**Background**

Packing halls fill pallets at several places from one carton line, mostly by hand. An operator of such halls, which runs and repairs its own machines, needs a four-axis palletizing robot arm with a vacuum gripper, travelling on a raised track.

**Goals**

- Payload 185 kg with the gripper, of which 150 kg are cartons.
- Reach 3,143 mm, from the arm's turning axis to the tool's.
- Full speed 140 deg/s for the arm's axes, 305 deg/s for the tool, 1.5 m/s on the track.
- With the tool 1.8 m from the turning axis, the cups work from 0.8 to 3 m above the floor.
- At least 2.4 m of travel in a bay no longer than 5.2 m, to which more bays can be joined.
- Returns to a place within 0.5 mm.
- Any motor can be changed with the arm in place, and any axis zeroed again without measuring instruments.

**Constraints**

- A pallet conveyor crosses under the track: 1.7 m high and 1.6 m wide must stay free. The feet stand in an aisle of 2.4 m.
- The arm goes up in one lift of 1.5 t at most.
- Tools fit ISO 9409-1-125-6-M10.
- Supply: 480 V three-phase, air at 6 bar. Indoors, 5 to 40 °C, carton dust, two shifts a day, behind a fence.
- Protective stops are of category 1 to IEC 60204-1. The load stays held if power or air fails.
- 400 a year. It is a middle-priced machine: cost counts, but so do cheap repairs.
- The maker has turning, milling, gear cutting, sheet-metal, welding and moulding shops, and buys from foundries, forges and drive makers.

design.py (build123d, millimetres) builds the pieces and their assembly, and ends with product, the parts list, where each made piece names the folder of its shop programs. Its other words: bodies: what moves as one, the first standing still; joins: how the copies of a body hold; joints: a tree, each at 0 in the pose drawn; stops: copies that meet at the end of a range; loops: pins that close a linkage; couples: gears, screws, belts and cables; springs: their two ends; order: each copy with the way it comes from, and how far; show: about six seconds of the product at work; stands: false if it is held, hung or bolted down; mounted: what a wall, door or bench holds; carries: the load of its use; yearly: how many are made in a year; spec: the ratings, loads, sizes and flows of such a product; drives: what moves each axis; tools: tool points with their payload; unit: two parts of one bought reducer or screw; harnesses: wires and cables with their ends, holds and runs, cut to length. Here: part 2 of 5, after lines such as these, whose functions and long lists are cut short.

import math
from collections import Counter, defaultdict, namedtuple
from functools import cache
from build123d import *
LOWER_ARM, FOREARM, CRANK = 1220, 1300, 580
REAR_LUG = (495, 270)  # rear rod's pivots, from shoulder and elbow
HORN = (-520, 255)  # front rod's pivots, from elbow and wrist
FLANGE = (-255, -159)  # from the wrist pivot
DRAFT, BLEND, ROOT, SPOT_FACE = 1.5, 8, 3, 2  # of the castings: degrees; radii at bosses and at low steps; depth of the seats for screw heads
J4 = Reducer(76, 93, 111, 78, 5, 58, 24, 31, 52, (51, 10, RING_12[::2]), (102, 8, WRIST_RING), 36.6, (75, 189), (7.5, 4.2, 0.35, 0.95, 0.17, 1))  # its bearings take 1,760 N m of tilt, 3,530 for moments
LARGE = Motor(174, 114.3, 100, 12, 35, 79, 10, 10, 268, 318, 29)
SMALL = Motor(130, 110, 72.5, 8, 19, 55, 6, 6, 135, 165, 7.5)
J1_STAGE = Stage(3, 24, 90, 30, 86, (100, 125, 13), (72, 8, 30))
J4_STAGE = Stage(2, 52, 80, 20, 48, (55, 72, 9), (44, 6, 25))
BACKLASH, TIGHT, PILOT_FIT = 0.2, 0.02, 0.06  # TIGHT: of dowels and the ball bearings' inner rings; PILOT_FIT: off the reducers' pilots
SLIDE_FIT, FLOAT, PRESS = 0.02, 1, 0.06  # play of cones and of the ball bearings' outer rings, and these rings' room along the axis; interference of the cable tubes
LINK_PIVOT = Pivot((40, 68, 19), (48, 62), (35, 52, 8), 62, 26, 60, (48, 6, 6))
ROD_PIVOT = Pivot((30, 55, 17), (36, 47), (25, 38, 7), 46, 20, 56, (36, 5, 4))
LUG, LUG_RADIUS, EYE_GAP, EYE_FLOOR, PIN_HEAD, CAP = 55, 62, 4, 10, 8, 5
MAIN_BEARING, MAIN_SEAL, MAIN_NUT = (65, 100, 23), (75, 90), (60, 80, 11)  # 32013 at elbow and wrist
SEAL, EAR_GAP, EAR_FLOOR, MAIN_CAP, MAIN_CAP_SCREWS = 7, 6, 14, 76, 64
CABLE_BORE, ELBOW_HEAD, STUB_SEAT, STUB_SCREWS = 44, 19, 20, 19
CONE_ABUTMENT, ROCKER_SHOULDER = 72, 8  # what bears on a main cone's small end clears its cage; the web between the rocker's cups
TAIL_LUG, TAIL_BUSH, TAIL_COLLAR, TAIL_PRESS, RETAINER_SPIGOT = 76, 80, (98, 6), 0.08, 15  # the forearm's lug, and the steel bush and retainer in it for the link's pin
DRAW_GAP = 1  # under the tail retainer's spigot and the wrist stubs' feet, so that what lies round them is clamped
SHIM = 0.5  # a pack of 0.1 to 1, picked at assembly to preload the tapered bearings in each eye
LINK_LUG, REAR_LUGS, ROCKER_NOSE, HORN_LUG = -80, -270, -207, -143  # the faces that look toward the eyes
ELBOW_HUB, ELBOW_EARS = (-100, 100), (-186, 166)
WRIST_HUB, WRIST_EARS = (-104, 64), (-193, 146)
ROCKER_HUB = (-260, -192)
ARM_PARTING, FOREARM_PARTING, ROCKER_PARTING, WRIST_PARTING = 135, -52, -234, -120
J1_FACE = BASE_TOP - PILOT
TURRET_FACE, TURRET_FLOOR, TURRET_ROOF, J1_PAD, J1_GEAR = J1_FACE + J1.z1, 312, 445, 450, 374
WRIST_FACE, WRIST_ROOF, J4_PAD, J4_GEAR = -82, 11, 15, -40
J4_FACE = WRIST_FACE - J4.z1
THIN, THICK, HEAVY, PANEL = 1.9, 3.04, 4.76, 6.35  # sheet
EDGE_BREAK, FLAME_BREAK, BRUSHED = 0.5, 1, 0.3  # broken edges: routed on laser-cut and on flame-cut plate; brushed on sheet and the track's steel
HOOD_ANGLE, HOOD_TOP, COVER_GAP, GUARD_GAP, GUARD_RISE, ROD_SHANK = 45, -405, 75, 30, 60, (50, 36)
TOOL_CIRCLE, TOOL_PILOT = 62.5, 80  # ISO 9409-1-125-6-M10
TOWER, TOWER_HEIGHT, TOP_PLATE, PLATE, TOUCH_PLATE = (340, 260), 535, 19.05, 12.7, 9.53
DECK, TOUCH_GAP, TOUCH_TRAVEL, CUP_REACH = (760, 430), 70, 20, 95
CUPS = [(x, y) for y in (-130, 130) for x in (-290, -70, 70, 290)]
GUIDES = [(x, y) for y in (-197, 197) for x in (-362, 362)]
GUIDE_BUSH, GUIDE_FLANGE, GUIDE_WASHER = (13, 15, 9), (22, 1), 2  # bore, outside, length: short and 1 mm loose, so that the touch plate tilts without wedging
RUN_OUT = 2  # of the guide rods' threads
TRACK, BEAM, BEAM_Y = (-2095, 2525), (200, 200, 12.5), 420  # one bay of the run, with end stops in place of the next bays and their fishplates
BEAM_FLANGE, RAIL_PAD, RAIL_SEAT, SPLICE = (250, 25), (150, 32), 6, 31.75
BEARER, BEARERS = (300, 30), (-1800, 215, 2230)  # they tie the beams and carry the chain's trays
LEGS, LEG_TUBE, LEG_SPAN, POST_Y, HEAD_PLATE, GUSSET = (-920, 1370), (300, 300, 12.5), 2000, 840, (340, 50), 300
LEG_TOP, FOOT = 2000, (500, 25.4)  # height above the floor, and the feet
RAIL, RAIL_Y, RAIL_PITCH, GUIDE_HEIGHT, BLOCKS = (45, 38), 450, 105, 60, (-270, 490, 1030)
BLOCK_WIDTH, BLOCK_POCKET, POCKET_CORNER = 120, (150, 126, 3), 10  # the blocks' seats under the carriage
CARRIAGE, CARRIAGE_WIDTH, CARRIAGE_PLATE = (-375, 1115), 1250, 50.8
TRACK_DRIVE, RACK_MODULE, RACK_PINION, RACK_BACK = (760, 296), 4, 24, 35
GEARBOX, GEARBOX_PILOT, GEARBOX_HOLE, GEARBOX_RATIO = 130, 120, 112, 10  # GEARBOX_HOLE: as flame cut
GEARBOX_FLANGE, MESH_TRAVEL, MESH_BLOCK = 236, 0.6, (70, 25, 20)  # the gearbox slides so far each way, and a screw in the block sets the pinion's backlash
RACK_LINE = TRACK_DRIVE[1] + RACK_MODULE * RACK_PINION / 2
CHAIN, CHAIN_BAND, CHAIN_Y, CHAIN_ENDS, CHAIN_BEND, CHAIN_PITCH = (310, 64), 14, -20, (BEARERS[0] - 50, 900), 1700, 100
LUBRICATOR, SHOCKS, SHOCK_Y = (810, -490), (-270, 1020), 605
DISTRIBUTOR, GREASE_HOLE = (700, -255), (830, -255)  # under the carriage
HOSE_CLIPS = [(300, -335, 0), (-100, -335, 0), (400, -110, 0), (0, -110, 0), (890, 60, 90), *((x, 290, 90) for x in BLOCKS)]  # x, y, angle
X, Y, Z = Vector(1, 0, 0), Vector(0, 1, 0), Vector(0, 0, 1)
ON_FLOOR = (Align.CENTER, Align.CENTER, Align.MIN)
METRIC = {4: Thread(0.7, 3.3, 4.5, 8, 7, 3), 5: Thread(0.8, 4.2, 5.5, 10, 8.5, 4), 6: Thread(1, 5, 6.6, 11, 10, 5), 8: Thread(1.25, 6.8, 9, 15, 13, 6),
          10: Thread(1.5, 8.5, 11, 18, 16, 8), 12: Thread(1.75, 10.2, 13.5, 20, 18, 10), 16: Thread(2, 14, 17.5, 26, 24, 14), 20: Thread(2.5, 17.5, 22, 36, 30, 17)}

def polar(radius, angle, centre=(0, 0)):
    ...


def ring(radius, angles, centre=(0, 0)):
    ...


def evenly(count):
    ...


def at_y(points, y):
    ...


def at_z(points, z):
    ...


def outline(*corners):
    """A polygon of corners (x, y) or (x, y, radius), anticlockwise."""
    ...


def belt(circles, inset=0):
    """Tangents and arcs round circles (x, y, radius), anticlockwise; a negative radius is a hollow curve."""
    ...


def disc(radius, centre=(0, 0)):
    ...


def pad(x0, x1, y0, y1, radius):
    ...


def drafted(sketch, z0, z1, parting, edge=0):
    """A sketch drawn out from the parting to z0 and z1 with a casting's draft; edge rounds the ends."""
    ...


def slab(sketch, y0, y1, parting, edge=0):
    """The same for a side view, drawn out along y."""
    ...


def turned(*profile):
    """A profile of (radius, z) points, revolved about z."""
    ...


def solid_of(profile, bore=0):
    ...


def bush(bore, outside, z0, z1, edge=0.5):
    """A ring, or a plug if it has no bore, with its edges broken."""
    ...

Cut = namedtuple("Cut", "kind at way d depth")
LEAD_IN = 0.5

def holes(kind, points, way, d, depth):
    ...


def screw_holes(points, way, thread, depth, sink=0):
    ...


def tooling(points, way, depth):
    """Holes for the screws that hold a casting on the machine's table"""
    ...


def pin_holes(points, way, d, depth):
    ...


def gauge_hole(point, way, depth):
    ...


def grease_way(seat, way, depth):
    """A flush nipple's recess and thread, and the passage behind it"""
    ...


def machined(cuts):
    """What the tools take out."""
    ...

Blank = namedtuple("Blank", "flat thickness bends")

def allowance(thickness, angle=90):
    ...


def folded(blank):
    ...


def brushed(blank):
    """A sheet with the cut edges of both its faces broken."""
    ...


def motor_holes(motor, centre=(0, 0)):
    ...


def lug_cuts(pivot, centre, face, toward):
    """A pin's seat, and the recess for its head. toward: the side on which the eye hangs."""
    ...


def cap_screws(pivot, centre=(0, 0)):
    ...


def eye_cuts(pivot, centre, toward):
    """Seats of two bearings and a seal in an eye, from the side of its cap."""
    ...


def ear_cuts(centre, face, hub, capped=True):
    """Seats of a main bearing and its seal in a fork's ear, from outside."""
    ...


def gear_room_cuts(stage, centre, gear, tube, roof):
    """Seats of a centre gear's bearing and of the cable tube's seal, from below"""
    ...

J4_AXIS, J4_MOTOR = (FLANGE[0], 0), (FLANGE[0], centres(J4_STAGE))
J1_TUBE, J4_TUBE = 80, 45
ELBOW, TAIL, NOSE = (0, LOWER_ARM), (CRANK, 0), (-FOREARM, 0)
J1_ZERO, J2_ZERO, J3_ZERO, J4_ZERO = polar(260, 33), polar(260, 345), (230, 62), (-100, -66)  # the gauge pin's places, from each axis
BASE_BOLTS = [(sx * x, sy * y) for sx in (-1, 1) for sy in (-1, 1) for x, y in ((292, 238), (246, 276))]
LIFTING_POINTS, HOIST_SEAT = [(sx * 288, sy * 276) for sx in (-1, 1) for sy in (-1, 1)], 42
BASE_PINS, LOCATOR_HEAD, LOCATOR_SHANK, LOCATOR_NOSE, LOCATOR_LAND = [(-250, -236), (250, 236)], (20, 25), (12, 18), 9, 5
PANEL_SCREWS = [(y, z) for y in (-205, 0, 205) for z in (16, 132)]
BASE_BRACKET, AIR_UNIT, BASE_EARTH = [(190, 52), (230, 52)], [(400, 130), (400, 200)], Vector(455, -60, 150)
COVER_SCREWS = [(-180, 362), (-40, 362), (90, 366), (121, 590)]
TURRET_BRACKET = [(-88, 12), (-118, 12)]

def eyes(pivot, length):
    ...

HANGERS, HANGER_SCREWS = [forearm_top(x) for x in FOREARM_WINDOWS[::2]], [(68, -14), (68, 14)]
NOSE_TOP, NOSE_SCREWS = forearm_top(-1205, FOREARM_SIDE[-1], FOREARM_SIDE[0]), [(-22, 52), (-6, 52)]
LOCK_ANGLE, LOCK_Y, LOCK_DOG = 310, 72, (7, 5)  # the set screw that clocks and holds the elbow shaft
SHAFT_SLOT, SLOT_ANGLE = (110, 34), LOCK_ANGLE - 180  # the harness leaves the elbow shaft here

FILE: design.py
# ================================================================ rocker and levelling rods
ROCKER_SIDE = [(0, 0, 150), (*REAR_LUG, LUG_RADIUS - 5), (0, 390, -258), (*HORN, LUG_RADIUS - 5)]
FRONT_POCKET, REAR_POCKET, POCKET_HUB = [(-100, -80), (-55, 98), (-428, 262), (-482, 178)], [(85, -98), (452, 187), (400, 269), (55, 108)], 140
HOOD_SCREWS, ROCKER_NIPPLE = ring(116, evenly(4)), Vector(0, -204, 76)
# Its bearings stand back to back: their load centres lie 53 apart against the tilt from the two rods
OUTER_CUP = -235
INNER_CUP = OUTER_CUP + ROCKER_SHOULDER
ROCKER_TOOLING = tooling(at_y([(-420, 205), (-170, 30)], -240), Y, 24) + tooling(at_y([(410, 222), (200, 70)], -256), Y, 40)
ROCKER_CUTS = (holes("seat", [Y * ROCKER_HUB[0]], Y, MAIN_BEARING[1], OUTER_CUP - ROCKER_HUB[0]) + holes("seat", [Y * OUTER_CUP], Y, MAIN_SEAL[1], ROCKER_SHOULDER)
               + holes("seat", [Y * ROCKER_HUB[1]], -Y, MAIN_BEARING[1], ROCKER_HUB[1] - INNER_CUP) + grease_way(ROCKER_NIPPLE, -Z, 32) + ROCKER_TOOLING
               + lug_cuts(ROD_PIVOT, REAR_LUG, REAR_LUGS, -1) + lug_cuts(ROD_PIVOT, HORN, ROCKER_NOSE, 1)
               + holes("tap", at_y(ring(116, [a + HOOD_ANGLE for a in evenly(4)]), ROCKER_HUB[0]), Y, 6, 14) + holes("tap", at_y(cap_screws(ROD_PIVOT, HORN), ROCKER_NOSE - LUG), Y, 5, 13))


def rocker_pocket(corners):
    with BuildSketch() as pocket:
        add(outline(*corners))
        Circle(POCKET_HUB, mode=Mode.SUBTRACT)
        fillet(pocket.vertices(), 18)
    return pocket.sketch


@cache
def rocker_body():
    with BuildPart() as body:
        add(slab(belt(ROCKER_SIDE), -256, -218, ROCKER_PARTING, 7))
        add([slab(rocker_pocket(FRONT_POCKET), -257, -240, -257, 6), slab(rocker_pocket(REAR_POCKET), -232, -217, -217, 6)], mode=Mode.SUBTRACT)
        add(slab(disc(124), ROCKER_HUB[0], ROCKER_PARTING, ROCKER_PARTING))
        add(slab(disc(80), ROCKER_PARTING, ROCKER_HUB[1], ROCKER_PARTING, 8))
        fillet(body.edges(Select.NEW), BLEND)
        add(slab(disc(LUG_RADIUS, REAR_LUG), REAR_LUGS, REAR_LUGS + LUG, ROCKER_PARTING))
        fillet(body.edges(Select.NEW), BLEND)
        add(slab(disc(LUG_RADIUS, HORN), ROCKER_NOSE - LUG, ROCKER_NOSE, ROCKER_PARTING))
        fillet(body.edges(Select.NEW), BLEND)
    return body.part


def make_rocker():
    with BuildPart() as rocker:
        add(rocker_body())
        add(machined(ROCKER_CUTS), mode=Mode.SUBTRACT)
    return rocker.part


GUARD_SCREWS, GUARD_POSTS = ([(x, z) for x in (-18, 18) for z in (end, LOWER_ARM - end)] for end in (420, 180))
REAR_ROD_CUTS = (eye_cuts(ROD_PIVOT, (0, 0), -1) + eye_cuts(ROD_PIVOT, ELBOW, -1) + holes("tap", at_y(GUARD_SCREWS + GUARD_POSTS, -ROD_SHANK[1] / 2), Y, 5, 11)
                 + tooling(at_y([(0, 130), (0, LOWER_ARM - 130)], -ROD_SHANK[1] / 2), Y, ROD_SHANK[1] + 1))
FRONT_ROD_CUTS = eye_cuts(ROD_PIVOT, (0, 0), 1) + eye_cuts(ROD_PIVOT, (0, FOREARM), -1) + tooling(at_y([(0, 90), (0, FOREARM - 90)], -9), Y, 19)


@cache
def rear_rod_body():
    with BuildPart() as body:
        add(slab(pad(-ROD_SHANK[0] / 2 - 1, ROD_SHANK[0] / 2 + 1, 0, LOWER_ARM, 10), -ROD_SHANK[1] / 2, ROD_SHANK[1] / 2, 0, 3))
        add(eyes(ROD_PIVOT, LOWER_ARM))
        fillet(body.edges(Select.NEW), BLEND)
    return body.part


def make_rear_rod():
    with BuildPart() as rod:
        add(rear_rod_body())
        add(machined(REAR_ROD_CUTS), mode=Mode.SUBTRACT)
    return rod.part


@cache
def front_rod_body():
    with BuildPart() as body:
        add(slab(pad(-21, 21, 0, FOREARM, 10), -18, 18, 0, 3))
        for z0, z1 in ((55, 125), (137, FOREARM - 137), (FOREARM - 125, FOREARM - 55)):
            flute = slab(pad(-12, 12, z0, z1, 8), 9, 19, 19, 4)
            add([flute, flute.mirror(Plane.XZ)], mode=Mode.SUBTRACT)
        add(eyes(ROD_PIVOT, FOREARM))
        fillet(body.edges(Select.NEW), BLEND)
    return body.part


def make_front_rod():
    with BuildPart() as rod:
        add(front_rod_body())
        add(machined(FRONT_ROD_CUTS), mode=Mode.SUBTRACT)
    return rod.part


# ================================================================ wrist housing
HORN_SIDE = [(*HORN, LUG_RADIUS - 6), (-325, -58, 18), (-120, -58, 18), (-100, 30, 18), (-90, 255, -200)]
HORN_WINDOW = [(-365, 22, 10), (-165, 22, 6), (-462, 222, 10), (-492, 186, 10)]
EAR_SIDE = [(0, 0, 77), (-135, 150, -120), (-190, -35, 40)]
EAR_TOOLING, CASE_TOOLING = [(-122, -52), (-122, 8), (-100, -25)], [(-339, -97), (-352, -84), (-170, -96), (-152, -94), (-152, -76)]
WRIST_POCKETS = ((-335, -295), (-280, -225), (-210, -155))
WRIST_BRACKET, WRIST_NIPPLES = [(-315, -78), (-200, -78)], [Vector(-195, 40, WRIST_ROOF)]
WRIST_CUTS = (ear_cuts((0, 0), WRIST_EARS[0], WRIST_HUB[0]) + ear_cuts((0, 0), WRIST_EARS[1], WRIST_HUB[1]) + lug_cuts(ROD_PIVOT, HORN, HORN_LUG, -1)
              + holes("seat", at_z([J4_AXIS], WRIST_FACE), Z, 2 * J4.body, J4.length - J4.z1 + 2) + gear_room_cuts(J4_STAGE, J4_AXIS, J4_GEAR, J4_TUBE, WRIST_ROOF)
              + holes("tap", at_z(ring(J4.outer[0], J4.outer[2], J4_AXIS), WRIST_FACE), Z, 8, 24) + gauge_hole(Vector(*J4_AXIS, WRIST_FACE + 4) + J4_ZERO, Z, 16)
              + holes("seat", at_z([J4_MOTOR], J4_PAD), -Z, SMALL.pilot, 29) + holes("tap", at_z(motor_holes(SMALL, J4_MOTOR), J4_PAD), -Z, SMALL.thread, 21)
              + holes("tap", at_z(WRIST_BRACKET, WRIST_ROOF), -Z, 6, 13) + holes("through", WRIST_NIPPLES, -Z, 10, 29) + tooling(at_z(CASE_TOOLING, WRIST_ROOF), -Z, 97)
              + tooling(at_y(EAR_TOOLING, -168) + at_y(EAR_TOOLING, WRIST_HUB[1] + EAR_GAP), Y, 60) + tooling([(-400, -139, 198)], Y, 33))


@cache
def wrist_body():
    x, y = J4_MOTOR
    with BuildPart() as body:
        add(drafted(belt([(x - 85, -130, 20), (x + 95, -130, 20), (x, 0, 116), (x + 48, y + 48, 24), (x - 48, y + 48, 24), (x, 0, 116)]), WRIST_FACE + 4, WRIST_ROOF, WRIST_ROOF - 12, 6))  # gear case
        add(drafted(disc(J4.flange + 2, J4_AXIS), WRIST_FACE, -70, -70))
        add(drafted(pad(x - 65, x + 65, y - 65, y + 65, 18), 0, J4_PAD, 0))
        with BuildPart() as horn:
            add(slab(belt(HORN_SIDE), -139, -108, WRIST_PARTING, 5))
            with BuildPart():  # the front strut widens toward its foot
                add(slab(outline((-368, -20), (-342, -20), (-497, 192), (-518, 186)), -120, 20, -120))
                extrude(Plane.YZ * outline((-130, -30), (10, -30), (10, 10), (-100, 200), (-130, 200)), -600, mode=Mode.INTERSECT)
            add([slab(outline(*HORN_WINDOW), face, WRIST_PARTING, face) for face in (WRIST_PARTING - 20, WRIST_PARTING + 20)], mode=Mode.SUBTRACT)
            add(slab(disc(LUG_RADIUS, HORN), HORN_LUG, HORN_LUG + LUG, WRIST_PARTING))
        add(slab(belt(EAR_SIDE), -168, WRIST_HUB[0] - EAR_GAP, WRIST_PARTING, 5))
        add(slab(belt(EAR_SIDE), WRIST_HUB[1] + EAR_GAP, 122, 80, 5))
        add([slab(disc(75), WRIST_EARS[0], -150, -150), slab(disc(75), 110, WRIST_EARS[1], 110)])
        fillet(body.edges(Select.NEW), BLEND)
        for x0, x1 in WRIST_POCKETS:
            add(slab(pad(x0, x1, -64, -4, 8), -172, WRIST_PARTING - 1, -172, 4), mode=Mode.SUBTRACT)
    return body.part


@cache
def wrist_room():
    """The J4 gear room"""
    with BuildPart() as room:
        add(Pos(J4_AXIS) * turned((0, -95), (J4.body - 3, -95), (J4.body - 3, -60), (86, -56), (86, -17), (83, -14), (0, -14)))
        add(Pos(J4_MOTOR) * turned((0, -60), (54, -60), (58, -56), (58, -14), (52, -14), (52, 25), (0, 25)))
    return room.part


def make_wrist_housing():
    with BuildPart() as wrist:
        add(wrist_body())
        add(wrist_room(), mode=Mode.SUBTRACT)
        add(machined(WRIST_CUTS), mode=Mode.SUBTRACT)
    return wrist.part


# ================================================================ pins, shafts, sleeves and caps
BEARING_START, EAR_BEARING, TAIL_GRIP = EYE_GAP + EYE_FLOOR, EAR_GAP + EAR_FLOOR, TAIL_LUG + TAIL_COLLAR[1]


def pin_cuts(pivot, lug=LUG):
    return holes("drill", at_z(ring(pivot.head - 10, (0, 180)), -lug), Z, 6, 5)  # for a pin spanner


def pin_profile(pivot, lug):
    """From the head to the locknut's thread; z = 0 is the lug's face toward the eye. The pin slides in, and its locknut clamps lug, sleeve and cones against the head."""
    r, thread, cones = (pivot.bearing[0] - SLIDE_FIT) / 2, pivot.nut[0] / 2, BEARING_START + 2 * pivot.bearing[2]
    end = cones + pivot.nut[2] + 2
    return [(pivot.head - 1, -lug), (pivot.head, 1 - lug), (pivot.head, PIN_HEAD - lug), (r, PIN_HEAD - lug),
            (r, cones - 5), (r - 1, cones - 4), (thread, cones - 4), (thread, end - 1), (thread - 1, end)]


def pin(pivot, lug=LUG):
    with BuildPart() as body:
        add(solid_of(pin_profile(pivot, lug)))
        add(machined(pin_cuts(pivot, lug)), mode=Mode.SUBTRACT)
    return body.part


def make_link_pin():
    return pin(LINK_PIVOT)


def make_rod_pin():
    return pin(ROD_PIVOT)


def make_tail_pin():
    return pin(LINK_PIVOT, TAIL_GRIP)


# The tail pin's locknut clamps the forearm's lug between the collars of bush and retainer with 35 kN, so that neither can move out.
# The fit and the clamped collars stay shut under the link's tilt at full reach
TAIL_SEAT, TAIL_RIM, TAIL_BORE = (TAIL_BUSH + TAIL_PRESS) / 2, TAIL_COLLAR[0] / 2 - 0.25, LINK_PIVOT.bearing[0] / 2


def make_tail_bush():
    end, under = RETAINER_SPIGOT + DRAW_GAP - TAIL_LUG, -TAIL_COLLAR[1]
    return turned((TAIL_BORE + LEAD_IN, end), (TAIL_SEAT - 0.5, end), (TAIL_SEAT, end + 2), (TAIL_SEAT, under), (TAIL_RIM, under), (TAIL_RIM, 0), (TAIL_BORE, 0), (TAIL_BORE, end + LEAD_IN))


def make_tail_retainer():
    end, floor, head = RETAINER_SPIGOT - TAIL_LUG, PIN_HEAD - TAIL_GRIP, LINK_PIVOT.head + 0.5
    return turned((head, -TAIL_GRIP), (TAIL_RIM - 1, -TAIL_GRIP), (TAIL_RIM, 1 - TAIL_GRIP), (TAIL_RIM, -TAIL_LUG), (TAIL_SEAT, -TAIL_LUG), (TAIL_SEAT, end - 2), (TAIL_SEAT - 0.5, end),
                  (TAIL_BORE, end), (TAIL_BORE, floor + LEAD_IN), (TAIL_BORE + LEAD_IN, floor), (head, floor))


# Sleeves space the cones, and the lip seals run on them
def pin_sleeve(pivot):
    """Its flange spreads the locknut's clamp over the lug."""
    land, flange = pivot.seal[0] / 2, pivot.seal[1] / 2 - 0.5
    return solid_of([(flange, 0), (flange, EYE_GAP - 1), (land, EYE_GAP - 1), (land, BEARING_START - 2), (land - 1, BEARING_START)], pivot.bearing[0] + 0.1)


def make_link_sleeve():
    return pin_sleeve(LINK_PIVOT)


def make_rod_sleeve():
    return pin_sleeve(ROD_PIVOT)


def make_ear_sleeve():
    """It is faced to the length measured at assembly, which preloads the fork's bearings."""
    land, neck = MAIN_SEAL[0] / 2, CONE_ABUTMENT / 2
    return solid_of([(land - 0.5, 0), (land, 1.5), (land, EAR_BEARING - 4.5), (neck, EAR_BEARING - 4), (neck, EAR_BEARING)], MAIN_BEARING[0] + 0.1)


LEFT_CONE, RIGHT_CONE = ELBOW_HUB[0] - EAR_BEARING - MAIN_BEARING[2], ELBOW_HUB[1] + EAR_BEARING + MAIN_BEARING[2]


def make_rocker_sleeve():
    return bush(MAIN_BEARING[0] + 0.1, MAIN_SEAL[0], 0, LEFT_CONE - INNER_CUP - MAIN_BEARING[2])


def make_rocker_spacer():
    """It is faced to length like the ear sleeves; its collar holds it on centre in the rocker until the shaft is through."""
    neck, collar = CONE_ABUTMENT / 2, MAIN_SEAL[1] / 2 - 1
    return solid_of([(neck, 0), (neck, 3), (collar, 3), (collar, ROCKER_SHOULDER - 3), (neck, ROCKER_SHOULDER - 3), (neck, ROCKER_SHOULDER)], MAIN_BEARING[0] + 0.1)


# A cover on z = 0: radius, screws (radius, thread, count) and spigot (bore, seat, length), which centres it and in an eye bears on the shim
Cap = namedtuple("Cap", "radius screws spigot")
LINK_CAP, ROD_CAP = (Cap(pivot.eye - 2, pivot.screws, (pivot.seal[1], pivot.bearing[1], pivot.width - EYE_FLOOR - 2 * pivot.bearing[2] - SHIM)) for pivot in (LINK_PIVOT, ROD_PIVOT))
ROCKER_CAP, EAR_CAP = Cap(48, ROD_PIVOT.screws, None), Cap(MAIN_CAP, (MAIN_CAP_SCREWS, 6, 6), (MAIN_SEAL[1], MAIN_BEARING[1], 3))


def cap_cuts(cap):
    """A cap over bearings has a grease nipple in its middle"""
    radius, thread, count = cap.screws
    return screw_holes(at_z(ring(radius, evenly(count)), CAP), -Z, thread, CAP + 1) + holes("through", [Z * CAP] if cap.spigot else [], -Z, 6, CAP + 2)


def cap_body(cap):
    bore, seat, length = cap.spigot or (0, 0, 0)
    under = [(bore / 2, 0), (bore / 2, -length), (seat / 2 - 0.55, -length), (seat / 2 - 0.05, 0.5 - length), (seat / 2 - 0.05, 0)] if cap.spigot else []
    return turned((0, 0), *under, (cap.radius, 0), (cap.radius, CAP - 1), (cap.radius - 1, CAP), (0, CAP))


def drilled_cap(cap):
    with BuildPart() as body:
        add(cap_body(cap))
        add(machined(cap_cuts(cap)), mode=Mode.SUBTRACT)
    return body.part


def make_link_cap():
    return drilled_cap(LINK_CAP)


def make_rod_cap():
    return drilled_cap(ROD_CAP)


def make_rocker_cap():
    return drilled_cap(ROCKER_CAP)


def make_ear_cap():
    return drilled_cap(EAR_CAP)


SHAFT_RADIUS, SHAFT_NECK, SHAFT_END = (MAIN_BEARING[0] - SLIDE_FIT) / 2, OUTER_CUP - MAIN_BEARING[2], RIGHT_CONE + MAIN_NUT[2] + 2
LOCK_SLOT, LOCK_DEPTH = (14, 8), 4  # the set screw's dog finds it within 3.5 each way, wherever the locknut has drawn the shaft, and bears on its floor
SHAFT_CUTS = holes("drill", at_z(ring(32, (90, 270)), SHAFT_NECK - ELBOW_HEAD), Z, 6, 8)  # for a pin spanner


def make_elbow_shaft():
    r, head, thread, bore, mouth = SHAFT_RADIUS, MAIN_NUT[1] / 2, MAIN_NUT[0] / 2, CABLE_BORE / 2, SHAFT_NECK - ELBOW_HEAD
    with BuildPart() as shaft:
        add(turned((bore, mouth + 3), (bore + 3, mouth), (head - 1, mouth), (head, mouth + 1), (head, SHAFT_NECK), (r, SHAFT_NECK), (r, RIGHT_CONE - 6.5), (r - 1.5, RIGHT_CONE - 5),
                   (thread, RIGHT_CONE - 5), (thread, SHAFT_END - 1.5), (thread - 1.5, SHAFT_END), (bore, SHAFT_END)))
        with BuildSketch(Plane.YZ):
            SlotOverall(*SHAFT_SLOT, rotation=90)
        extrude(amount=head, mode=Mode.SUBTRACT)
        with BuildSketch(Plane.YZ.offset(-r)), Locations((0, LOCK_Y)):
            SlotOverall(*LOCK_SLOT, rotation=90)
        extrude(amount=LOCK_DEPTH, both=True, mode=Mode.SUBTRACT)
        add(machined(SHAFT_CUTS), mode=Mode.SUBTRACT)
    return shaft.part


STUB_NECK = EAR_BEARING + MAIN_BEARING[2]
STUB_HEAD = STUB_NECK + 14
STUB_CUTS = screw_holes(at_z(ring(STUB_SCREWS, evenly(4)), STUB_HEAD), -Z, 10, STUB_HEAD + STUB_SEAT)


def make_wrist_stub():
    """Two stubs leave the wrist's axis free for the harness"""
    r, head, foot = SHAFT_RADIUS, MAIN_NUT[1] / 2, DRAW_GAP - STUB_SEAT
    with BuildPart() as stub:
        add(solid_of([(r - 1, foot), (r, foot + 1), (r, STUB_NECK), (head, STUB_NECK), (head, STUB_HEAD - 1), (head - 1, STUB_HEAD)]))
        add(machined(STUB_CUTS), mode=Mode.SUBTRACT)
    return stub.part


# ================================================================ gears, cable tubes and tool flange
def involute_wheel(module, teeth):
    pitch = module * teeth / 2
    base, root, tip = pitch * math.cos(math.radians(20)), pitch - 1.25 * module, pitch + module

    def half_tooth(radius):
        roll = [math.tan(angle) - angle for angle in (math.acos(base / pitch), math.acos(min(base / radius, 1)))]
        return math.degrees((math.pi * module - BACKLASH * 2) / 4 / pitch + roll[0] - roll[1])

    foot = max(base, root + 0.3 * module)
    flank = [(r, half_tooth(r)) for r in (foot, (foot + tip) / 2, tip)]
    toe = flank[0][1] + math.degrees(0.3 * module / root)
    rising, falling = [polar(r, -a) for r, a in flank], [polar(r, a) for r, a in reversed(flank)]
    with BuildLine() as tooth:
        RadiusArc(polar(root, -toe), rising[0], 0.45 * module)
        ThreePointArc(*rising)
        RadiusArc(rising[-1], falling[0], -tip)
        ThreePointArc(*falling)
        RadiusArc(falling[-1], polar(root, toe), 0.45 * module)
        Line(polar(root, toe), polar(root, 360 / teeth - toe))
    with BuildSketch() as wheel:
        make_face([edge.rotate(Axis.Z, k * 360 / teeth) for k in range(teeth) for edge in tooth.edges()])
    return wheel.sketch


def key_top(motor):
    return motor.shaft / 2 + {10: 3, 6: 2.5}[motor.key]  # DIN 6885


def keyed_bore(motor):
    with BuildSketch() as bore:
        Circle(motor.shaft / 2)
        Rectangle(key_top(motor) + 0.3, motor.key, align=(Align.MIN, Align.CENTER))
    return bore.sketch


SHAFT_SHOULDER, END_WASHER = 8, 5


def pinion(stage, motor):
    """On the motor's shaft, whose flange is z = 0."""
    end = -motor.reach - 1
    with BuildPart() as body:
        extrude(Plane.XY.offset(end) * involute_wheel(stage.module, stage.pinion), stage.width + 4, dir=Z)
        add(bush(0, motor.shaft + 21, end, -SHAFT_SHOULDER))
        extrude(keyed_bore(motor), -end, dir=-Z, mode=Mode.SUBTRACT)
        add(machined(holes("seat", [(0, 0, -SHAFT_SHOULDER)], -Z, motor.shaft, 1)), mode=Mode.SUBTRACT)
    return body.part


def make_j1_pinion():
    return pinion(J1_STAGE, LARGE)


def make_j4_pinion():
    return pinion(J4_STAGE, SMALL)


def centre_gear_cuts(stage):
    return screw_holes(at_z(ring(stage.screws[0], evenly(6)), stage.width), -Z, stage.screws[1], stage.width + 1, stage.screws[1] + 1)


def centre_gear(stage):
    journal, shoulder = (stage.bearing[0] + TIGHT) / 2, stage.width + 4
    top = shoulder + stage.bearing[2]
    with BuildPart() as gear:
        extrude(involute_wheel(stage.module, stage.gear), stage.width, dir=Z)
        add(solid_of([(journal + 3, 0), (journal + 3, shoulder), (journal, shoulder), (journal, top - 0.5), (journal - 0.5, top)]))
        Cylinder(stage.bore / 2, top, align=ON_FLOOR, mode=Mode.SUBTRACT)
        add(machined(holes("seat", [(0, 0, 0)], Z, stage.bore + 10, 5) + centre_gear_cuts(stage)), mode=Mode.SUBTRACT)
    return gear.part


def make_j1_centre_gear():
    return centre_gear(J1_STAGE)


def make_j4_centre_gear():
    return centre_gear(J4_STAGE)


def cable_tube(d, below, above):
    """Pressed in below its collar, whose top is z = 0; the seal of the gear room runs on its upper end."""
    r, bore = d / 2, d / 2 - 4
    return turned((bore + 1.5, -below), (r - 1, -below), (r + PRESS / 2, 1 - below), (r + PRESS / 2, -6), (r + 7.5, -6), (r + 7.5, 0), (r, 0), (r, above - 2), (r - 1, above),
                  (bore + 1.5, above), (bore, above - 1.5), (bore, 1.5 - below))


def make_j1_cable_tube():
    return cable_tube(J1_TUBE, 46, TURRET_ROOF - 3 - J1_FACE)


def make_j4_cable_tube():
    return cable_tube(J4_TUBE, 13, WRIST_ROOF - 1 - J4_FACE)


FLANGE_THICKNESS = J4_FACE - FLANGE[1]
TOOL_SCREWS, TOOL_DOWEL = ring(TOOL_CIRCLE, range(0, 360, 60)), polar(TOOL_CIRCLE, 30)
FLANGE_CUTS = (screw_holes(at_z(ring(J4.inner[0], J4.inner[2]), 0), Z, 10, FLANGE_THICKNESS + 1, 10.5) + holes("through", at_z(TOOL_SCREWS, 0), Z, 10, FLANGE_THICKNESS + 8)
               + holes("ream", at_z([TOOL_DOWEL], 0), Z, 10 - TIGHT, 11))


def make_tool_flange():
    t, tube, pilot = FLANGE_THICKNESS, J4_TUBE / 2, TOOL_PILOT / 2
    with BuildPart() as flange:
        add(turned((tube, 6), (pilot, 6), (pilot, 0.5), (pilot + 0.5, 0), (79, 0), (80, 1), (80, t + 4), (J4.carrier + 0.5, t + 4), (J4.carrier, t + 3.5), (J4.carrier, t), (tube + 8, t), (tube + 8, t - 6), (tube, t - 6)))
        add(machined(FLANGE_CUTS), mode=Mode.SUBTRACT)
    return flange.part


# ================================================================ sheet covers and cable brackets
def pierced(shape, *patterns):
    """A flat with its cut-outs: each pattern is (sketch or diameter, places)."""
    with BuildSketch() as flat:
        add(shape)
        for what, places in patterns:
            opening = disc(what / 2) if isinstance(what, (int, float)) else what
            with Locations(*places):
                add(opening, mode=Mode.SUBTRACT)
    return flat.sketch


def window(width, height, radius=2):
    return pad(-width / 2, width / 2, -height / 2, height / 2, radius)


# Heavy-duty bulkhead sockets: piece, place, cut-out, flange, screws and their thread
Socket = namedtuple("Socket", "piece at cutout flange screws thread")
POWER_SOCKET = Socket("Power socket", (-118, 74), (112, 35), (140, 43), [(x, y) for x in (-65, 65) for y in (-16, 16)], 4)  # size 24B
SIGNAL_SOCKET = Socket("Panel socket", (8, 74), (65, 35), (93, 43), [(x, y) for x in (-41.5, 41.5) for y in (-16, 16)], 4)  # size 10B
PANEL_SOCKETS, PANEL_AIR, UNION_THREAD, BATTERY_BOX, BATTERY_SCREWS = (POWER_SOCKET, SIGNAL_SOCKET), (80, 74), 16, (145, 74), [(0, -34), (0, 34)]
PANEL_CUTS = [Cut("through", Vector(*at, PANEL) + screw, -Z, thread, PANEL + 2)
              for at, pattern, thread in [*((socket.at, socket.screws, socket.thread) for socket in PANEL_SOCKETS), (BATTERY_BOX, BATTERY_SCREWS, 5)] for screw in pattern]

def connector_panel_blank():
    cutouts = [(window(*socket.cutout), [socket.at]) for socket in PANEL_SOCKETS]
    return Blank(pierced(pad(-225, 225, 4, 144, 8), (6.6, PANEL_SCREWS), *cutouts, (UNION_THREAD + 0.5, [PANEL_AIR]), (20.5, [BATTERY_BOX])), PANEL, [])


def make_connector_panel():
    with BuildPart() as panel:
        add(brushed(connector_panel_blank()))
        add(machined(PANEL_CUTS), mode=Mode.SUBTRACT)
    return panel.part


COVER_TIE, COVER_RUN = (78, 660), 120


def turret_cover_blank():
    """The L-shaped cover over the cables on the left frame, as a side view."""
    x, z = COVER_TIE
    shape = outline((-210, 348, 3), (-70, 348), (-70, 285, 4), (95, 285, 4), (95, 348), (104, 348), (132, 385), (132, 395), (195, 395, 4), (195, 605, 4), (132, 605), (132, 612),
                    (124, 620), (124, 688, 4), (32, 688, 4), (32, 620), (25, 612), (25, 425, 8), (-210, 425, 3))
    return Blank(pierced(shape, (6.6, COVER_SCREWS), (window(8, 12), [(x + dx, z + dz) for dx in (-24, 24) for dz in (0, -28, -COVER_RUN)])), THICK,
                 [((95, 342), (-70, 342), -90), ((138, 605), (138, 395), -90)])


def make_turret_cover():
    return brushed(turret_cover_blank())


GUARD_ANGLE = 40
GUARD_COS, GUARD_SIN = polar(1, GUARD_ANGLE)
GUARD_RAMP = (GUARD_RISE - 3 * THICK * (1 - GUARD_COS)) / GUARD_SIN
GUARD_TAKE_UP = GUARD_RAMP * (1 - GUARD_COS) + 2 * allowance(THICK, GUARD_ANGLE) - 3 * THICK * GUARD_SIN
GUARD_BENDS, GUARD_END, GUARD_TIES = (265, 265 + GUARD_RAMP + allowance(THICK, GUARD_ANGLE)), 510, (130, 490)  # in the flat, from its middle


def rod_guard_blank():
    middle = LOWER_ARM / 2
    half = [(27, GUARD_BENDS[1] + 60), (38, GUARD_BENDS[1] + 70), (38, GUARD_END, 4), (-38, GUARD_END, 4), (-38, GUARD_BENDS[1] + 70), (-27, GUARD_BENDS[1] + 60)]
    shape = outline(*((way * x, middle + way * z, *r) for way in (1, -1) for x, z, *r in half))
    slots = [(x * way, middle + z * end) for x, z in ((15, GUARD_TIES[0]), (15, 385), (15, 405), (24, GUARD_TIES[1])) for way in (-1, 1) for end in (-1, 1)]
    bends = [((-27 * way, middle + way * z), (27 * way, middle + way * z), angle) for way in (1, -1) for z, angle in zip(GUARD_BENDS, (GUARD_ANGLE, -GUARD_ANGLE))]
    posts = [(x, z + math.copysign(GUARD_TAKE_UP, z - middle)) for x, z in GUARD_POSTS]
    return Blank(pierced(shape, (5.5, GUARD_SCREWS), (window(5.5, 7, 2.5), posts), (window(6, 10), slots)), THICK, bends)


def make_rod_guard():
    return brushed(rod_guard_blank())


def hood_plate_blank():
    return Blank(pierced(disc(135), (6.6, HOOD_SCREWS), (MAIN_NUT[1] + 4, [(0, 0)])), HEAVY, [])


def make_hood_plate():
    """It covers the rocker's outer bearing, and carries the hood."""
    return folded(hood_plate_blank())


HOOD_WIDTH, HOOD_TIE, HOOD_SLOPE = 62, 150, 62


def hood_blank():
    w, bend = HOOD_WIDTH, HOOD_WIDTH + 5
    foot = bend + ROCKER_HUB[0] - HEAVY - HOOD_TOP - THICK + allowance(THICK) / 2
    half = [(HOOD_TIE + 20, 34, 4), (110, 34), (100, w), (90, w), (90, foot), (-112, foot), (-38, bend + 12), (-38, w), (-192, w, 3)]
    shape = outline(*half, *((x, -y, *r) for x, y, *r in reversed(half)))
    return Blank(pierced(shape, (window(10, 6), [(HOOD_TIE, -24), (HOOD_TIE, 24)])), THICK, [((-38, bend), (90, bend), -90), ((90, -bend), (-38, -bend), -90), ((-44, -w), (-44, w), -HOOD_SLOPE)])


def make_hood():
    return brushed(hood_blank())


TURRET_TIE = 720  # 630 of the harness lie along J1 below it: 286 degrees of twist a metre, where its thickest cable bears 318


def turret_bracket_blank():
    """It holds the harness where it rises out of J1, and again where it branches."""
    mast = TURRET_TIE - TURRET_ROOF - 55
    slots = [(x, y) for x in (mast, -230) for y in (-5, 29)]
    return Blank(pierced(pad(-250, mast + 22, -18, 42, 5), (6.6, TURRET_BRACKET), (window(12, 6), slots)), HEAVY, [((-52, 42), (-52, -18), 90), ((-148, -18), (-148, 42), 90)])


def make_turret_bracket():
    return folded(turret_bracket_blank())


def base_bracket_blank():
    """It hangs from the base's ceiling and holds the harness below J1"""
    return Blank(pierced(pad(175, 245, -66, 98, 5), (6.6, [(x, -y) for x, y in BASE_BRACKET]), (window(12, 6), [(210, 52)])), HEAVY, [((175, -28), (245, -28), 90)])


def make_base_bracket():
    return folded(base_bracket_blank())


HANGER_DROP = 38


def cable_hanger_blank():
    """It dips through a window of the forearm and carries the harness inside."""
    shape = outline((78, -22, 3), (78, 22, 3), (56, 22), (48, 13), (-48, 13, 3), (-48, -13, 3), (48, -13), (56, -22))
    return Blank(pierced(shape, (5.5, HANGER_SCREWS), (window(10, 8), [(-34, -13), (-34, 13)])), THIN, [((38, -13), (38, 13), -90), ((38 - HANGER_DROP, -13), (38 - HANGER_DROP, 13), 90)])


def make_cable_hanger():
    return folded(cable_hanger_blank())


def nose_cover_blank():
    """It bridges the gap in the forearm's nose, over the harness."""
    return Blank(pierced(pad(-30, 30, -60, 60, 4), (5.5, NOSE_SCREWS)), THIN, [])


def make_nose_cover():
    return folded(nose_cover_blank())


WRIST_BEND, OUTLET_SCREWS, LEAD_POST = -58, [(-400, 84), (-400, 114)], (-275, 56)
BEND_GAIN = 2 * HEAVY - allowance(HEAVY) / 2
WRIST_FLAP = Pos(0, WRIST_BEND + BEND_GAIN, BEND_GAIN) * Rot(90, 0, 0) * Pos(0, -WRIST_BEND)  # where the flat lies once it is bent up
WRIST_BRACKET_CUTS = holes("through", [(WRIST_FLAP * Pos(LEAD_POST)).position], -Y, 5, HEAVY + 2)


def wrist_bracket_blank():
    shape = outline((-345, -92, 4), (-160, -92, 4), (-160, -8, 4), (-262, -8, 8), (-262, 75), (-310, 128, 6), (-425, 128, 6), (-415, 55), (-345, -40))
    return Blank(pierced(shape, (6.6, WRIST_BRACKET), (5.5, OUTLET_SCREWS), (window(10, 6), [(-178, -36)]), (window(6, 10), [(-314, 40), (-286, 40)])), HEAVY,
                 [((-345, WRIST_BEND), (-160, WRIST_BEND), 90)])


def make_wrist_bracket():
    with BuildPart() as bracket:
        add(folded(wrist_bracket_blank()))
        add(machined(WRIST_BRACKET_CUTS), mode=Mode.SUBTRACT)
    return bracket.part


# ================================================================ gripper
WIDE_SCREWS, NARROW_SCREWS, EJECTOR_SCREWS, MANIFOLD_SCREWS = (-150, 150), (-100, 100), [(-146, 300), (146, 300)], [(-45, 0), (45, 0)]
TOWER_SCREWS = [(x, way * (TOWER[1] - PLATE) / 2) for way in (-1, 1) for x in WIDE_SCREWS] + [(way * (TOWER[0] - PLATE) / 2, y) for way in (-1, 1) for y in NARROW_SCREWS]
DECK_TOP = -TOP_PLATE - TOWER_HEIGHT
DECK_UNDER = DECK_TOP - PLATE
TOP_PLATE_CUTS = (screw_holes(at_z(TOOL_SCREWS, TOP_PLATE), -Z, 10, TOP_PLATE + 1) + screw_holes(at_z(TOWER_SCREWS, TOP_PLATE), -Z, 6, TOP_PLATE + 1)
                  + holes("ream", at_z([TOOL_DOWEL], TOP_PLATE), -Z, 10, TOP_PLATE + 1) + gauge_hole((*J4_ZERO, TOP_PLATE), -Z, TOP_PLATE + 1))
DECK_CUTS = screw_holes(at_z(TOWER_SCREWS + MANIFOLD_SCREWS, PLATE), -Z, 6, PLATE + 1) + holes("through", at_z(CUPS, PLATE), -Z, 12, PLATE + 4) + holes("ream", at_z(GUIDES, PLATE), -Z, GUIDE_BUSH[1], PLATE + 1)
TOUCH_PLATE_CUTS = screw_holes(at_z(GUIDES, TOUCH_PLATE), -Z, 8, RUN_OUT) + holes("through", at_z(GUIDES, TOUCH_PLATE), -Z, 8, TOUCH_PLATE + 3)


def edge_cuts(places):
    return [Cut("tap", Vector(x, y, PLATE / 2), way, 6, 20) for x in places for y, way in ((0, Y), (TOWER_HEIGHT, -Y))]


WIDE_FRAME_CUTS = edge_cuts(WIDE_SCREWS) + screw_holes(at_z(EJECTOR_SCREWS, PLATE), -Z, 6, PLATE + 1)
NARROW_FRAME_CUTS = edge_cuts(NARROW_SCREWS)


def braced_frame(width, post, brace):
    """Two posts, and two braces that spread from just above and below the middle of the left one."""
    x, middle = width / 2, TOWER_HEIGHT / 2
    with BuildSketch() as frame:
        with Locations((post / 2 - x, middle), (x - post / 2, middle)):
            Rectangle(post, TOWER_HEIGHT)
        for low, high in ((middle + 35, TOWER_HEIGHT - 25 - brace), (middle - 35 - brace, 12)):
            Polygon((10 - x, low), (x - 10, high), (x - 10, high + brace), (10 - x, low + brace), align=None)
        fillet([corner for corner in frame.vertices() if 1 < corner.Y < TOWER_HEIGHT - 1], 7)
    return Blank(frame.sketch, PLATE, [])


def wide_frame_blank():
    return braced_frame(TOWER[0], 38, 58)


def narrow_frame_blank():
    return braced_frame(TOWER[1] - 2 * PLATE - 1, 34, 50)


def top_plate_blank():
    return Blank(pierced(window(TOWER[0] + 6, TOWER[1] + 6, 6), (60, [(0, 0)])), TOP_PLATE, [])


def deck_blank():
    return Blank(pierced(window(*DECK, 8), (window(66, 32, 8), [(0, 0)])), PLATE, [])


def touch_plate_blank():
    return Blank(pierced(window(DECK[0] + 24, DECK[1] + 20, 8), (122, CUPS), (window(560, 90, 20), [(0, 0)])), TOUCH_PLATE, [])


def drilled_plate(blank, cuts, edge):
    with BuildPart() as plate:
        extrude(blank.flat, blank.thickness, dir=Z)
        chamfer(plate.edges().filter_by(Plane.XY), edge)
        add(machined(cuts), mode=Mode.SUBTRACT)
    return plate.part


def make_wide_frame():
    return drilled_plate(wide_frame_blank(), WIDE_FRAME_CUTS, EDGE_BREAK)


def make_narrow_frame():
    return drilled_plate(narrow_frame_blank(), NARROW_FRAME_CUTS, EDGE_BREAK)


def make_top_plate():
    return drilled_plate(top_plate_blank(), TOP_PLATE_CUTS, EDGE_BREAK)


def make_deck():
    return drilled_plate(deck_blank(), DECK_CUTS, EDGE_BREAK)


def make_touch_plate():
    """It steadies the cartons as the bellows draw them up."""
    return drilled_plate(touch_plate_blank(), TOUCH_PLATE_CUTS, EDGE_BREAK)


GUIDE_NUT, SPRING = TOUCH_GAP + PLATE + GUIDE_WASHER, (1.6, 21, TOUCH_GAP - GUIDE_FLANGE[1])  # spring: wire, outside, fitted length


def make_guide_rod():
    stop, thread, top = SPRING[2] - TOUCH_TRAVEL, GUIDE_NUT - 4, GUIDE_NUT + 25
    return solid_of([(3.2, -9), (4, -8.2), (4, 0), (8, 0), (8, stop), (6, stop), (6, thread - 0.5), (5, thread), (5, top - 1), (4, top)])


def make_guide_spring():
    with BuildPart() as spring:
        Cylinder(SPRING[1] / 2, SPRING[2], align=ON_FLOOR)
        Hole(SPRING[1] / 2 - SPRING[0])
    return spring.part


# ================================================================ track and carriage
TRACK_LENGTH, TRACK_MIDDLE = TRACK[1] - TRACK[0], sum(TRACK) / 2
BEAM_LENGTH, PAD_LENGTH = TRACK_LENGTH - 2 * SPLICE, TRACK_LENGTH / 2
FLANGE_Y = BEAM_Y + (BEAM_FLANGE[0] - BEAM[0]) / 2
FLANGE_EDGE, BOLT_Y = FLANGE_Y + BEAM_FLANGE[0] / 2, 545
RACK_PITCH, RACK_SCREWS, TRACK_ZERO = 2 * RAIL_PITCH, 20, (60, -403)
CHAIN_SCREWS, TRAY = (-105, 105), (TRACK_LENGTH / 2 - 4, 340, 240)
EARTH_STUD, CABLE_LUG, LOCK_WASHER, TRACK_EARTH = 22, 1, 0.8, (-120, -255)  # the stud's length, half of it screwed in, what lies under its nut, and its place
HOLD_DOWN, FISHPLATE_SCREWS = range(-150, 151, 75), (70, 145, 220)
SPLICE_HEIGHT = BEAM_FLANGE[1] + BEAM[1]
SPLICE_BOLTS = [(BOLT_Y, SPLICE_HEIGHT / 2 + z) for z in (-68, -28, 28, 68)]
CROSS_BEAM_LENGTH, POST_LENGTH = LEG_SPAN - 2 * PANEL, LEG_TOP - HEAD_PLATE[1] - LEG_TUBE[1] - FOOT[1]
ANCHORS, LEVELLERS = [(x, y) for x in (-205, 205) for y in (-205, 205)], ring(205, range(0, 360, 90))


def pitched(length, pitch):
    return [(k + 0.5) * pitch - length / 2 for k in range(round(length / pitch))]


PAD_SHOULDERS, PAD_BED = (RACK_LINE + RACK_BACK - BEAM_Y, RAIL_Y - RAIL[0] / 2 - BEAM_Y), RAIL_PAD[1] / 2 - RAIL_SEAT
# A row of screws in the land between the shoulders holds each pad down on its jack screws
PAD_SCREW_Y, PAD_SINK, PAD_JACKS, JACK_SCREW = -17, 13, [(x, y) for x in range(-1110, 1111, 740) for y in (-65, 65)], (8, 25)
PAD_SCREWS, PAD_TOP = [(x, PAD_SCREW_Y) for x in pitched(PAD_LENGTH, RACK_PITCH)], RAIL_PAD[1] / 2
BEAM_CUTS = holes("through", [(x, PAD_SCREW_Y, BEAM[1] / 2) for x in pitched(TRACK_LENGTH, RACK_PITCH)], -Z, 12, BEAM[2] + 5)
PAD_CUTS = (holes("tap", [(x, y - BEAM_Y, PAD_BED) for y, pitch in ((RAIL_Y, RAIL_PITCH), (RACK_LINE + RACK_SCREWS, RACK_PITCH)) for x in pitched(PAD_LENGTH, pitch)], -Z, 12, 17)
            + gauge_hole((TRACK_MIDDLE - PAD_LENGTH / 2 - TRACK_ZERO[0], -TRACK_ZERO[1] - BEAM_Y, PAD_TOP), -Z, 16)
            + screw_holes(at_z(PAD_SCREWS, PAD_TOP), -Z, 12, RAIL_PAD[1] + 1, PAD_SINK) + holes("through", at_z(PAD_JACKS, PAD_BED), -Z, JACK_SCREW[0], PAD_TOP + PAD_BED + 3))
HEAD_PLATE_CUTS = holes("tap", [(x, way * BOLT_Y, HEAD_PLATE[1] / 2) for way in (-1, 1) for x in HOLD_DOWN], -Z, 16, 34)
SPLICE_CUTS, END_STOP_CUTS = screw_holes(at_z(SPLICE_BOLTS, SPLICE), -Z, 16, SPLICE + 1), holes("through", at_z(SPLICE_BOLTS, SPLICE), -Z, 16, SPLICE + 4)
FOOT_CUTS = screw_holes(at_z(ANCHORS, FOOT[1]), -Z, 20, FOOT[1] + 1) + holes("through", at_z(LEVELLERS, FOOT[1]), -Z, 20, FOOT[1] + 5)
BEAM_FLANGE_CUTS = (screw_holes([(leg + x - TRACK_MIDDLE, BOLT_Y - FLANGE_Y, BEAM_FLANGE[1] / 2) for leg in LEGS for x in HOLD_DOWN], -Z, 16, BEAM_FLANGE[1] + 1)
                    + holes("through", [(way * (TRACK_LENGTH / 2 - x), BOLT_Y - FLANGE_Y, BEAM_FLANGE[1] / 2) for way in (-1, 1) for x in FISHPLATE_SCREWS], -Z, 16, BEAM_FLANGE[1] + 4))


def box_section(plane, width, height, wall, length):
    with BuildPart() as tube:
        with BuildSketch(plane):
            RectangleRounded(width, height, 2 * wall)
            RectangleRounded(width - 2 * wall, height - 2 * wall, wall, mode=Mode.SUBTRACT)
        extrude(amount=length / 2, both=True)
    return tube.part


def drilled_bar(size, cuts, edge=0):
    with BuildPart() as bar:
        Box(*size)
        if edge:
            chamfer(bar.edges(), edge)
        add(machined(cuts), mode=Mode.SUBTRACT)
    return bar.part


def make_beam():
    with BuildPart() as beam:
        add(box_section(Plane.YZ, *BEAM, BEAM_LENGTH))
        add(machined(BEAM_CUTS), mode=Mode.SUBTRACT)
    return beam.part


def make_beam_flange():
    return drilled_bar((BEAM_LENGTH, *BEAM_FLANGE), BEAM_FLANGE_CUTS)


def make_rail_pad():
    """Beds and shoulders for rail and rack, milled in one set-up. Two to a beam, each as long as the mill's travel"""
    with BuildPart() as bar:
        Box(PAD_LENGTH, *RAIL_PAD)
        for shoulder, edge in zip(PAD_SHOULDERS, (Align.MAX, Align.MIN)):
            with Locations((0, shoulder, PAD_BED)):
                Box(PAD_LENGTH, *RAIL_PAD, align=(Align.CENTER, edge, Align.MIN), mode=Mode.SUBTRACT)
        add(machined(PAD_CUTS), mode=Mode.SUBTRACT)
    return bar.part


BEARER_LENGTH = 2 * BEAM_Y
BEARER_CUTS = holes("tap", at_z([TRACK_EARTH, *((0, CHAIN_Y + y) for y in CHAIN_SCREWS)], BEARER[1] / 2), -Z, 8, 14)


def make_bearer():
    return drilled_bar((BEARER[0], BEARER_LENGTH, BEARER[1]), BEARER_CUTS, BRUSHED)


def splice_plate_blank():
    """It closes a beam's end, but for a vent."""
    return Blank(pierced(pad(FLANGE_EDGE - BEAM_FLANGE[0], FLANGE_EDGE, 0, SPLICE_HEIGHT, 4), (50, [(BEAM_Y, SPLICE_HEIGHT - BEAM[1] / 2)])), SPLICE, [])


def make_splice_plate():
    return drilled_plate(splice_plate_blank(), SPLICE_CUTS, BRUSHED)


def end_stop_blank():
    """It is bolted to a splice plate, and its ear meets the shock absorber 35 past the range"""
    return Blank(outline((BEAM_Y - 60, 0, 6), (FLANGE_EDGE + 10, 0, 6), (SHOCK_Y + 45, 200, 20), (SHOCK_Y + 45, 300, 10), (BOLT_Y - 10, 300, 10), (BOLT_Y - 60, SPLICE_HEIGHT, 20), (BEAM_Y - 60, SPLICE_HEIGHT, 6)), SPLICE, [])


def make_end_stop():
    return drilled_plate(end_stop_blank(), END_STOP_CUTS, BRUSHED)


def make_cross_beam():
    with BuildPart() as beam:
        add(box_section(Plane.XZ, *LEG_TUBE, CROSS_BEAM_LENGTH))
        chamfer(beam.edges().filter_by(Plane.XZ), BRUSHED)
    return beam.part


def make_post():
    return box_section(Plane.XY, *LEG_TUBE, POST_LENGTH)


def make_head_plate():
    return drilled_bar((HEAD_PLATE[0], 2 * FLANGE_EDGE, HEAD_PLATE[1]), HEAD_PLATE_CUTS)


def leg_cap_blank():
    return Blank(pierced(window(LEG_TUBE[0] - 12, LEG_TUBE[1] - 12, 19), (window(122, 36, 4), [(-71, 110), (71, 110)])), PANEL, [])


def make_leg_cap():
    return folded(leg_cap_blank())


def gusset_blank():
    return Blank(outline((20, 0), (GUSSET, 0), (GUSSET, 15), (15, GUSSET), (0, GUSSET), (0, 20)), PLATE, [])


def make_gusset():
    return brushed(gusset_blank())


def foot_blank():
    """It is levelled on its screws, grouted and anchored; the hole vents the post."""
    return Blank(pierced(window(FOOT[0], FOOT[0], 20), (50, [(0, 0)])), FOOT[1], [])


def make_foot():
    return drilled_plate(foot_blank(), FOOT_CUTS, BRUSHED)


def chain_tray_blank():
    x, y = TRAY[0] / 2, TRAY[1] / 2
    screws = [(BEARERS[0] - TRACK[0] - TRACK_LENGTH / 4, at) for at in CHAIN_SCREWS]
    return Blank(pierced(window(TRAY[0], TRAY[1] + 2 * TRAY[2], 6), (9, screws)), THICK, [((-x, y), (x, y), 90), ((x, -y), (-x, -y), 90)])


def make_chain_tray():
    return brushed(chain_tray_blank())


BLOCK_HOLES = [(x, y) for x in (-40, 40) for y in (-50, 50)] + [(-30, 0), (30, 0)]  # ISO 12090-1 flanged block, size 45: M12 on 100 x 80, and two 60 apart
BLOCK_PORTS = [(-62, 0), (62, 0)]  # ways to the grease ports on top of its end caps
SHOCK_HOLES, LUBRICATOR_HOLES = [(-16, 0), (16, 0)], [(x, y) for x in (-148, 148) for y in (-80, 80)]
BLOCK_PLACES, SHOCK_PLACES = [(x, way * RAIL_Y) for way in (-1, 1) for x in BLOCKS], [(x, way * SHOCK_Y) for way in (-1, 1) for x in SHOCKS]
BLOCK_POCKETS = [(x, y + (BLOCK_POCKET[1] - BLOCK_WIDTH) / 2 * (y > 0)) for x, y in BLOCK_PLACES]  # on the rack's side, their inner walls are the blocks' datum
BLOCK_SCREWS, BLOCK_WAYS, SHOCK_SCREWS = ([(x + dx, y + dy) for x, y in places for dx, dy in pattern]
                                          for places, pattern in ((BLOCK_PLACES, BLOCK_HOLES), (BLOCK_PLACES, BLOCK_PORTS), (SHOCK_PLACES, SHOCK_HOLES)))
MESH_AT, MESH_SCREWS = Vector(TRACK_DRIVE) - Y * (GEARBOX_FLANGE / 2 + 20), [(-22, 0), (22, 0)]
MESH_BLOCK_CUTS = screw_holes(at_z(MESH_SCREWS, MESH_BLOCK[2] / 2), -Z, 8, MESH_BLOCK[2] + 1) + holes("through", [-Y * MESH_BLOCK[1] / 2], Y, 10, MESH_BLOCK[1] + 3)
GEARBOX_HOLES, CHAIN_FOOT = ring(104, range(0, 360, 90)), [(CHAIN_ENDS[1] + 50, CHAIN_Y + y) for y in CHAIN_SCREWS]
LUBRICATOR_SCREWS = [(LUBRICATOR[0] + x, LUBRICATOR[1] + y) for x, y in LUBRICATOR_HOLES]
DISTRIBUTOR_HOLES, CLIP_ARM = [(-15, 0), (15, 0)], 20
HOSE_CLIP_SEATS = [Location((x, y), angle) * Rot(180, 0, 0) * Pos(0, CLIP_ARM) for x, y, angle in HOSE_CLIPS]
CARRIAGE_CUTS = (screw_holes(at_z(BLOCK_SCREWS + SHOCK_SCREWS, CARRIAGE_PLATE), -Z, 12, CARRIAGE_PLATE + 1, 13.8) + holes("tap", at_z(BASE_BOLTS, CARRIAGE_PLATE), -Z, 20, 35)
                 + pin_holes(at_z(BASE_PINS, CARRIAGE_PLATE), -Z, LOCATOR_SHANK[0] - TIGHT, LOCATOR_SHANK[1] + 2) + tooling(at_z(LIFTING_POINTS[::3], CARRIAGE_PLATE), -Z, CARRIAGE_PLATE + 1)
                 + holes("drill", at_z(BLOCK_WAYS, CARRIAGE_PLATE), -Z, 16, CARRIAGE_PLATE + 1) + holes("tap", [MESH_AT + point for point in at_z(MESH_SCREWS, CARRIAGE_PLATE)], -Z, 8, 17)
                 + holes("tap", at_z(ring(104, range(0, 360, 90), TRACK_DRIVE), CARRIAGE_PLATE), -Z, 12, 20)
                 + holes("tap", at_z(LUBRICATOR_SCREWS + CHAIN_FOOT, CARRIAGE_PLATE), -Z, 8, 17) + holes("drill", at_z([GREASE_HOLE], CARRIAGE_PLATE), -Z, 22, CARRIAGE_PLATE + 1)
                 + holes("tap", [seat.position for seat in HOSE_CLIP_SEATS] + [Vector(DISTRIBUTOR) + hole for hole in DISTRIBUTOR_HOLES], Z, 6, 12)
                 + gauge_hole((*TRACK_ZERO, CARRIAGE_PLATE), -Z, CARRIAGE_PLATE + 1))
CARRIAGE_MOUTHS = [cut._replace(kind="seat", depth=3) for cut in CARRIAGE_CUTS if cut.kind in ("sink", "drill") and cut.d > METRIC[12].clear]  # chamfers on the holes that stay open


def carriage_blank():
    (front, rear), y = CARRIAGE, CARRIAGE_WIDTH / 2
    edge = [(front, y, 6), (-20, y, 40), (130, y - 90, 40), (540, y - 90, 40), (690, y, 40), (rear, y, 6)]
    notch = [(rear, CHAIN_Y - 170, 6), (CHAIN_ENDS[1] + 90, CHAIN_Y - 170, 26), (CHAIN_ENDS[1] + 90, CHAIN_Y + 170, 26), (rear, CHAIN_Y + 170, 6)]
    return Blank(pierced(outline(*((x, -v, r) for x, v, r in edge), *notch, *reversed(edge)), (GEARBOX_HOLE, [TRACK_DRIVE])), CARRIAGE_PLATE, [])


def make_carriage():
    """The blocks' seats and the gearbox's bore are cut in one set-up. The bore is drawn out across the rack, and its flanks take the drive's thrust."""
    with BuildPart() as plate:
        add(drilled_plate(carriage_blank(), CARRIAGE_CUTS + CARRIAGE_MOUTHS, FLAME_BREAK))
        with BuildSketch(), Locations(TRACK_DRIVE):
            SlotCenterToCenter(2 * MESH_TRAVEL, GEARBOX_PILOT, rotation=90)
        extrude(amount=2 * CARRIAGE_PLATE, both=True, mode=Mode.SUBTRACT)
        chamfer(plate.edges(Select.NEW), LEAD_IN)
        with BuildSketch(), Locations(*BLOCK_POCKETS):
            RectangleRounded(*BLOCK_POCKET[:2], POCKET_CORNER)
        extrude(amount=BLOCK_POCKET[2], mode=Mode.SUBTRACT)
    return plate.part


def make_mesh_block():
    return drilled_bar(MESH_BLOCK, MESH_BLOCK_CUTS)


# ================================================================ bought: standard parts
@cache
def make_screw(d, length):
    """ISO 4762."""
    head = METRIC[d].head / 2
    with BuildPart() as screw:
        add(solid_of([(d / 2 - 0.6, -length), (d / 2, 0.6 - length), (d / 2, 0), (head, 0), (head, 0.9 * d), (head - 0.09 * d, d)]))
        with BuildSketch(Plane.XY.offset(d)):
            RegularPolygon(METRIC[d].key / 2, 6, major_radius=False)
        extrude(amount=-0.55 * d, mode=Mode.SUBTRACT)
    return screw.part


def hexagon(flats, z0, z1):
    with BuildPart() as bar:
        with BuildSketch(Plane.XY.offset(z0)):
            RegularPolygon(flats / 2, 6, major_radius=False)
        extrude(amount=z1 - z0)
    return bar.part


def make_hold_down_bolt():
    with BuildPart() as bolt:
        add([hexagon(24, 0, 13), bush(0, 34, 0, 3), bush(0, 16, -55, 1)])
    return bolt.part


def make_levelling_screw():
    """Its tip stands on the floor, and its nut locks it on the foot."""
    with BuildPart() as screw:
        add([bush(0, 20, 0, 61, 1.5), hexagon(30, FOOT[1], FOOT[1] + 10), hexagon(30, 60, 72.5)])
    return screw.part


def make_set_screw():
    """ISO 4028; z = 0 is the shoulder behind its dog."""
    with BuildPart() as screw:
        add([bush(0, LOCK_DOG[0], -LOCK_DOG[1], 1), bush(0, 10, 0, 25)])
        add(hexagon(5, 19, 25), mode=Mode.SUBTRACT)
    return screw.part


def make_jack_screw():
    """ISO 4026."""
    with BuildPart() as screw:
        add(bush(0, JACK_SCREW[0], -JACK_SCREW[1], 0, 0.6))
        add(hexagon(4, -5, 0), mode=Mode.SUBTRACT)
    return screw.part


def make_screw_plug():
    with BuildPart() as plug:
        add(bush(0, 10, -8, 0))
        add(hexagon(5, -4, 0), mode=Mode.SUBTRACT)
    return plug.part


def make_flush_nipple():
    with BuildPart() as nipple:
        add([bush(0, 6, -5, 1), hexagon(7, 0, 3)])
        add(turned((0, 1), (2.5, 3), (0, 3)), mode=Mode.SUBTRACT)
    return nipple.part


def make_shaft_plug():
    r = CABLE_BORE / 2
    return turned((0, 0), (r, 0), (r, 1 - SEAL), (r - 0.5, -SEAL), (r - 2, -SEAL), (r - 2, -2), (0, -2))
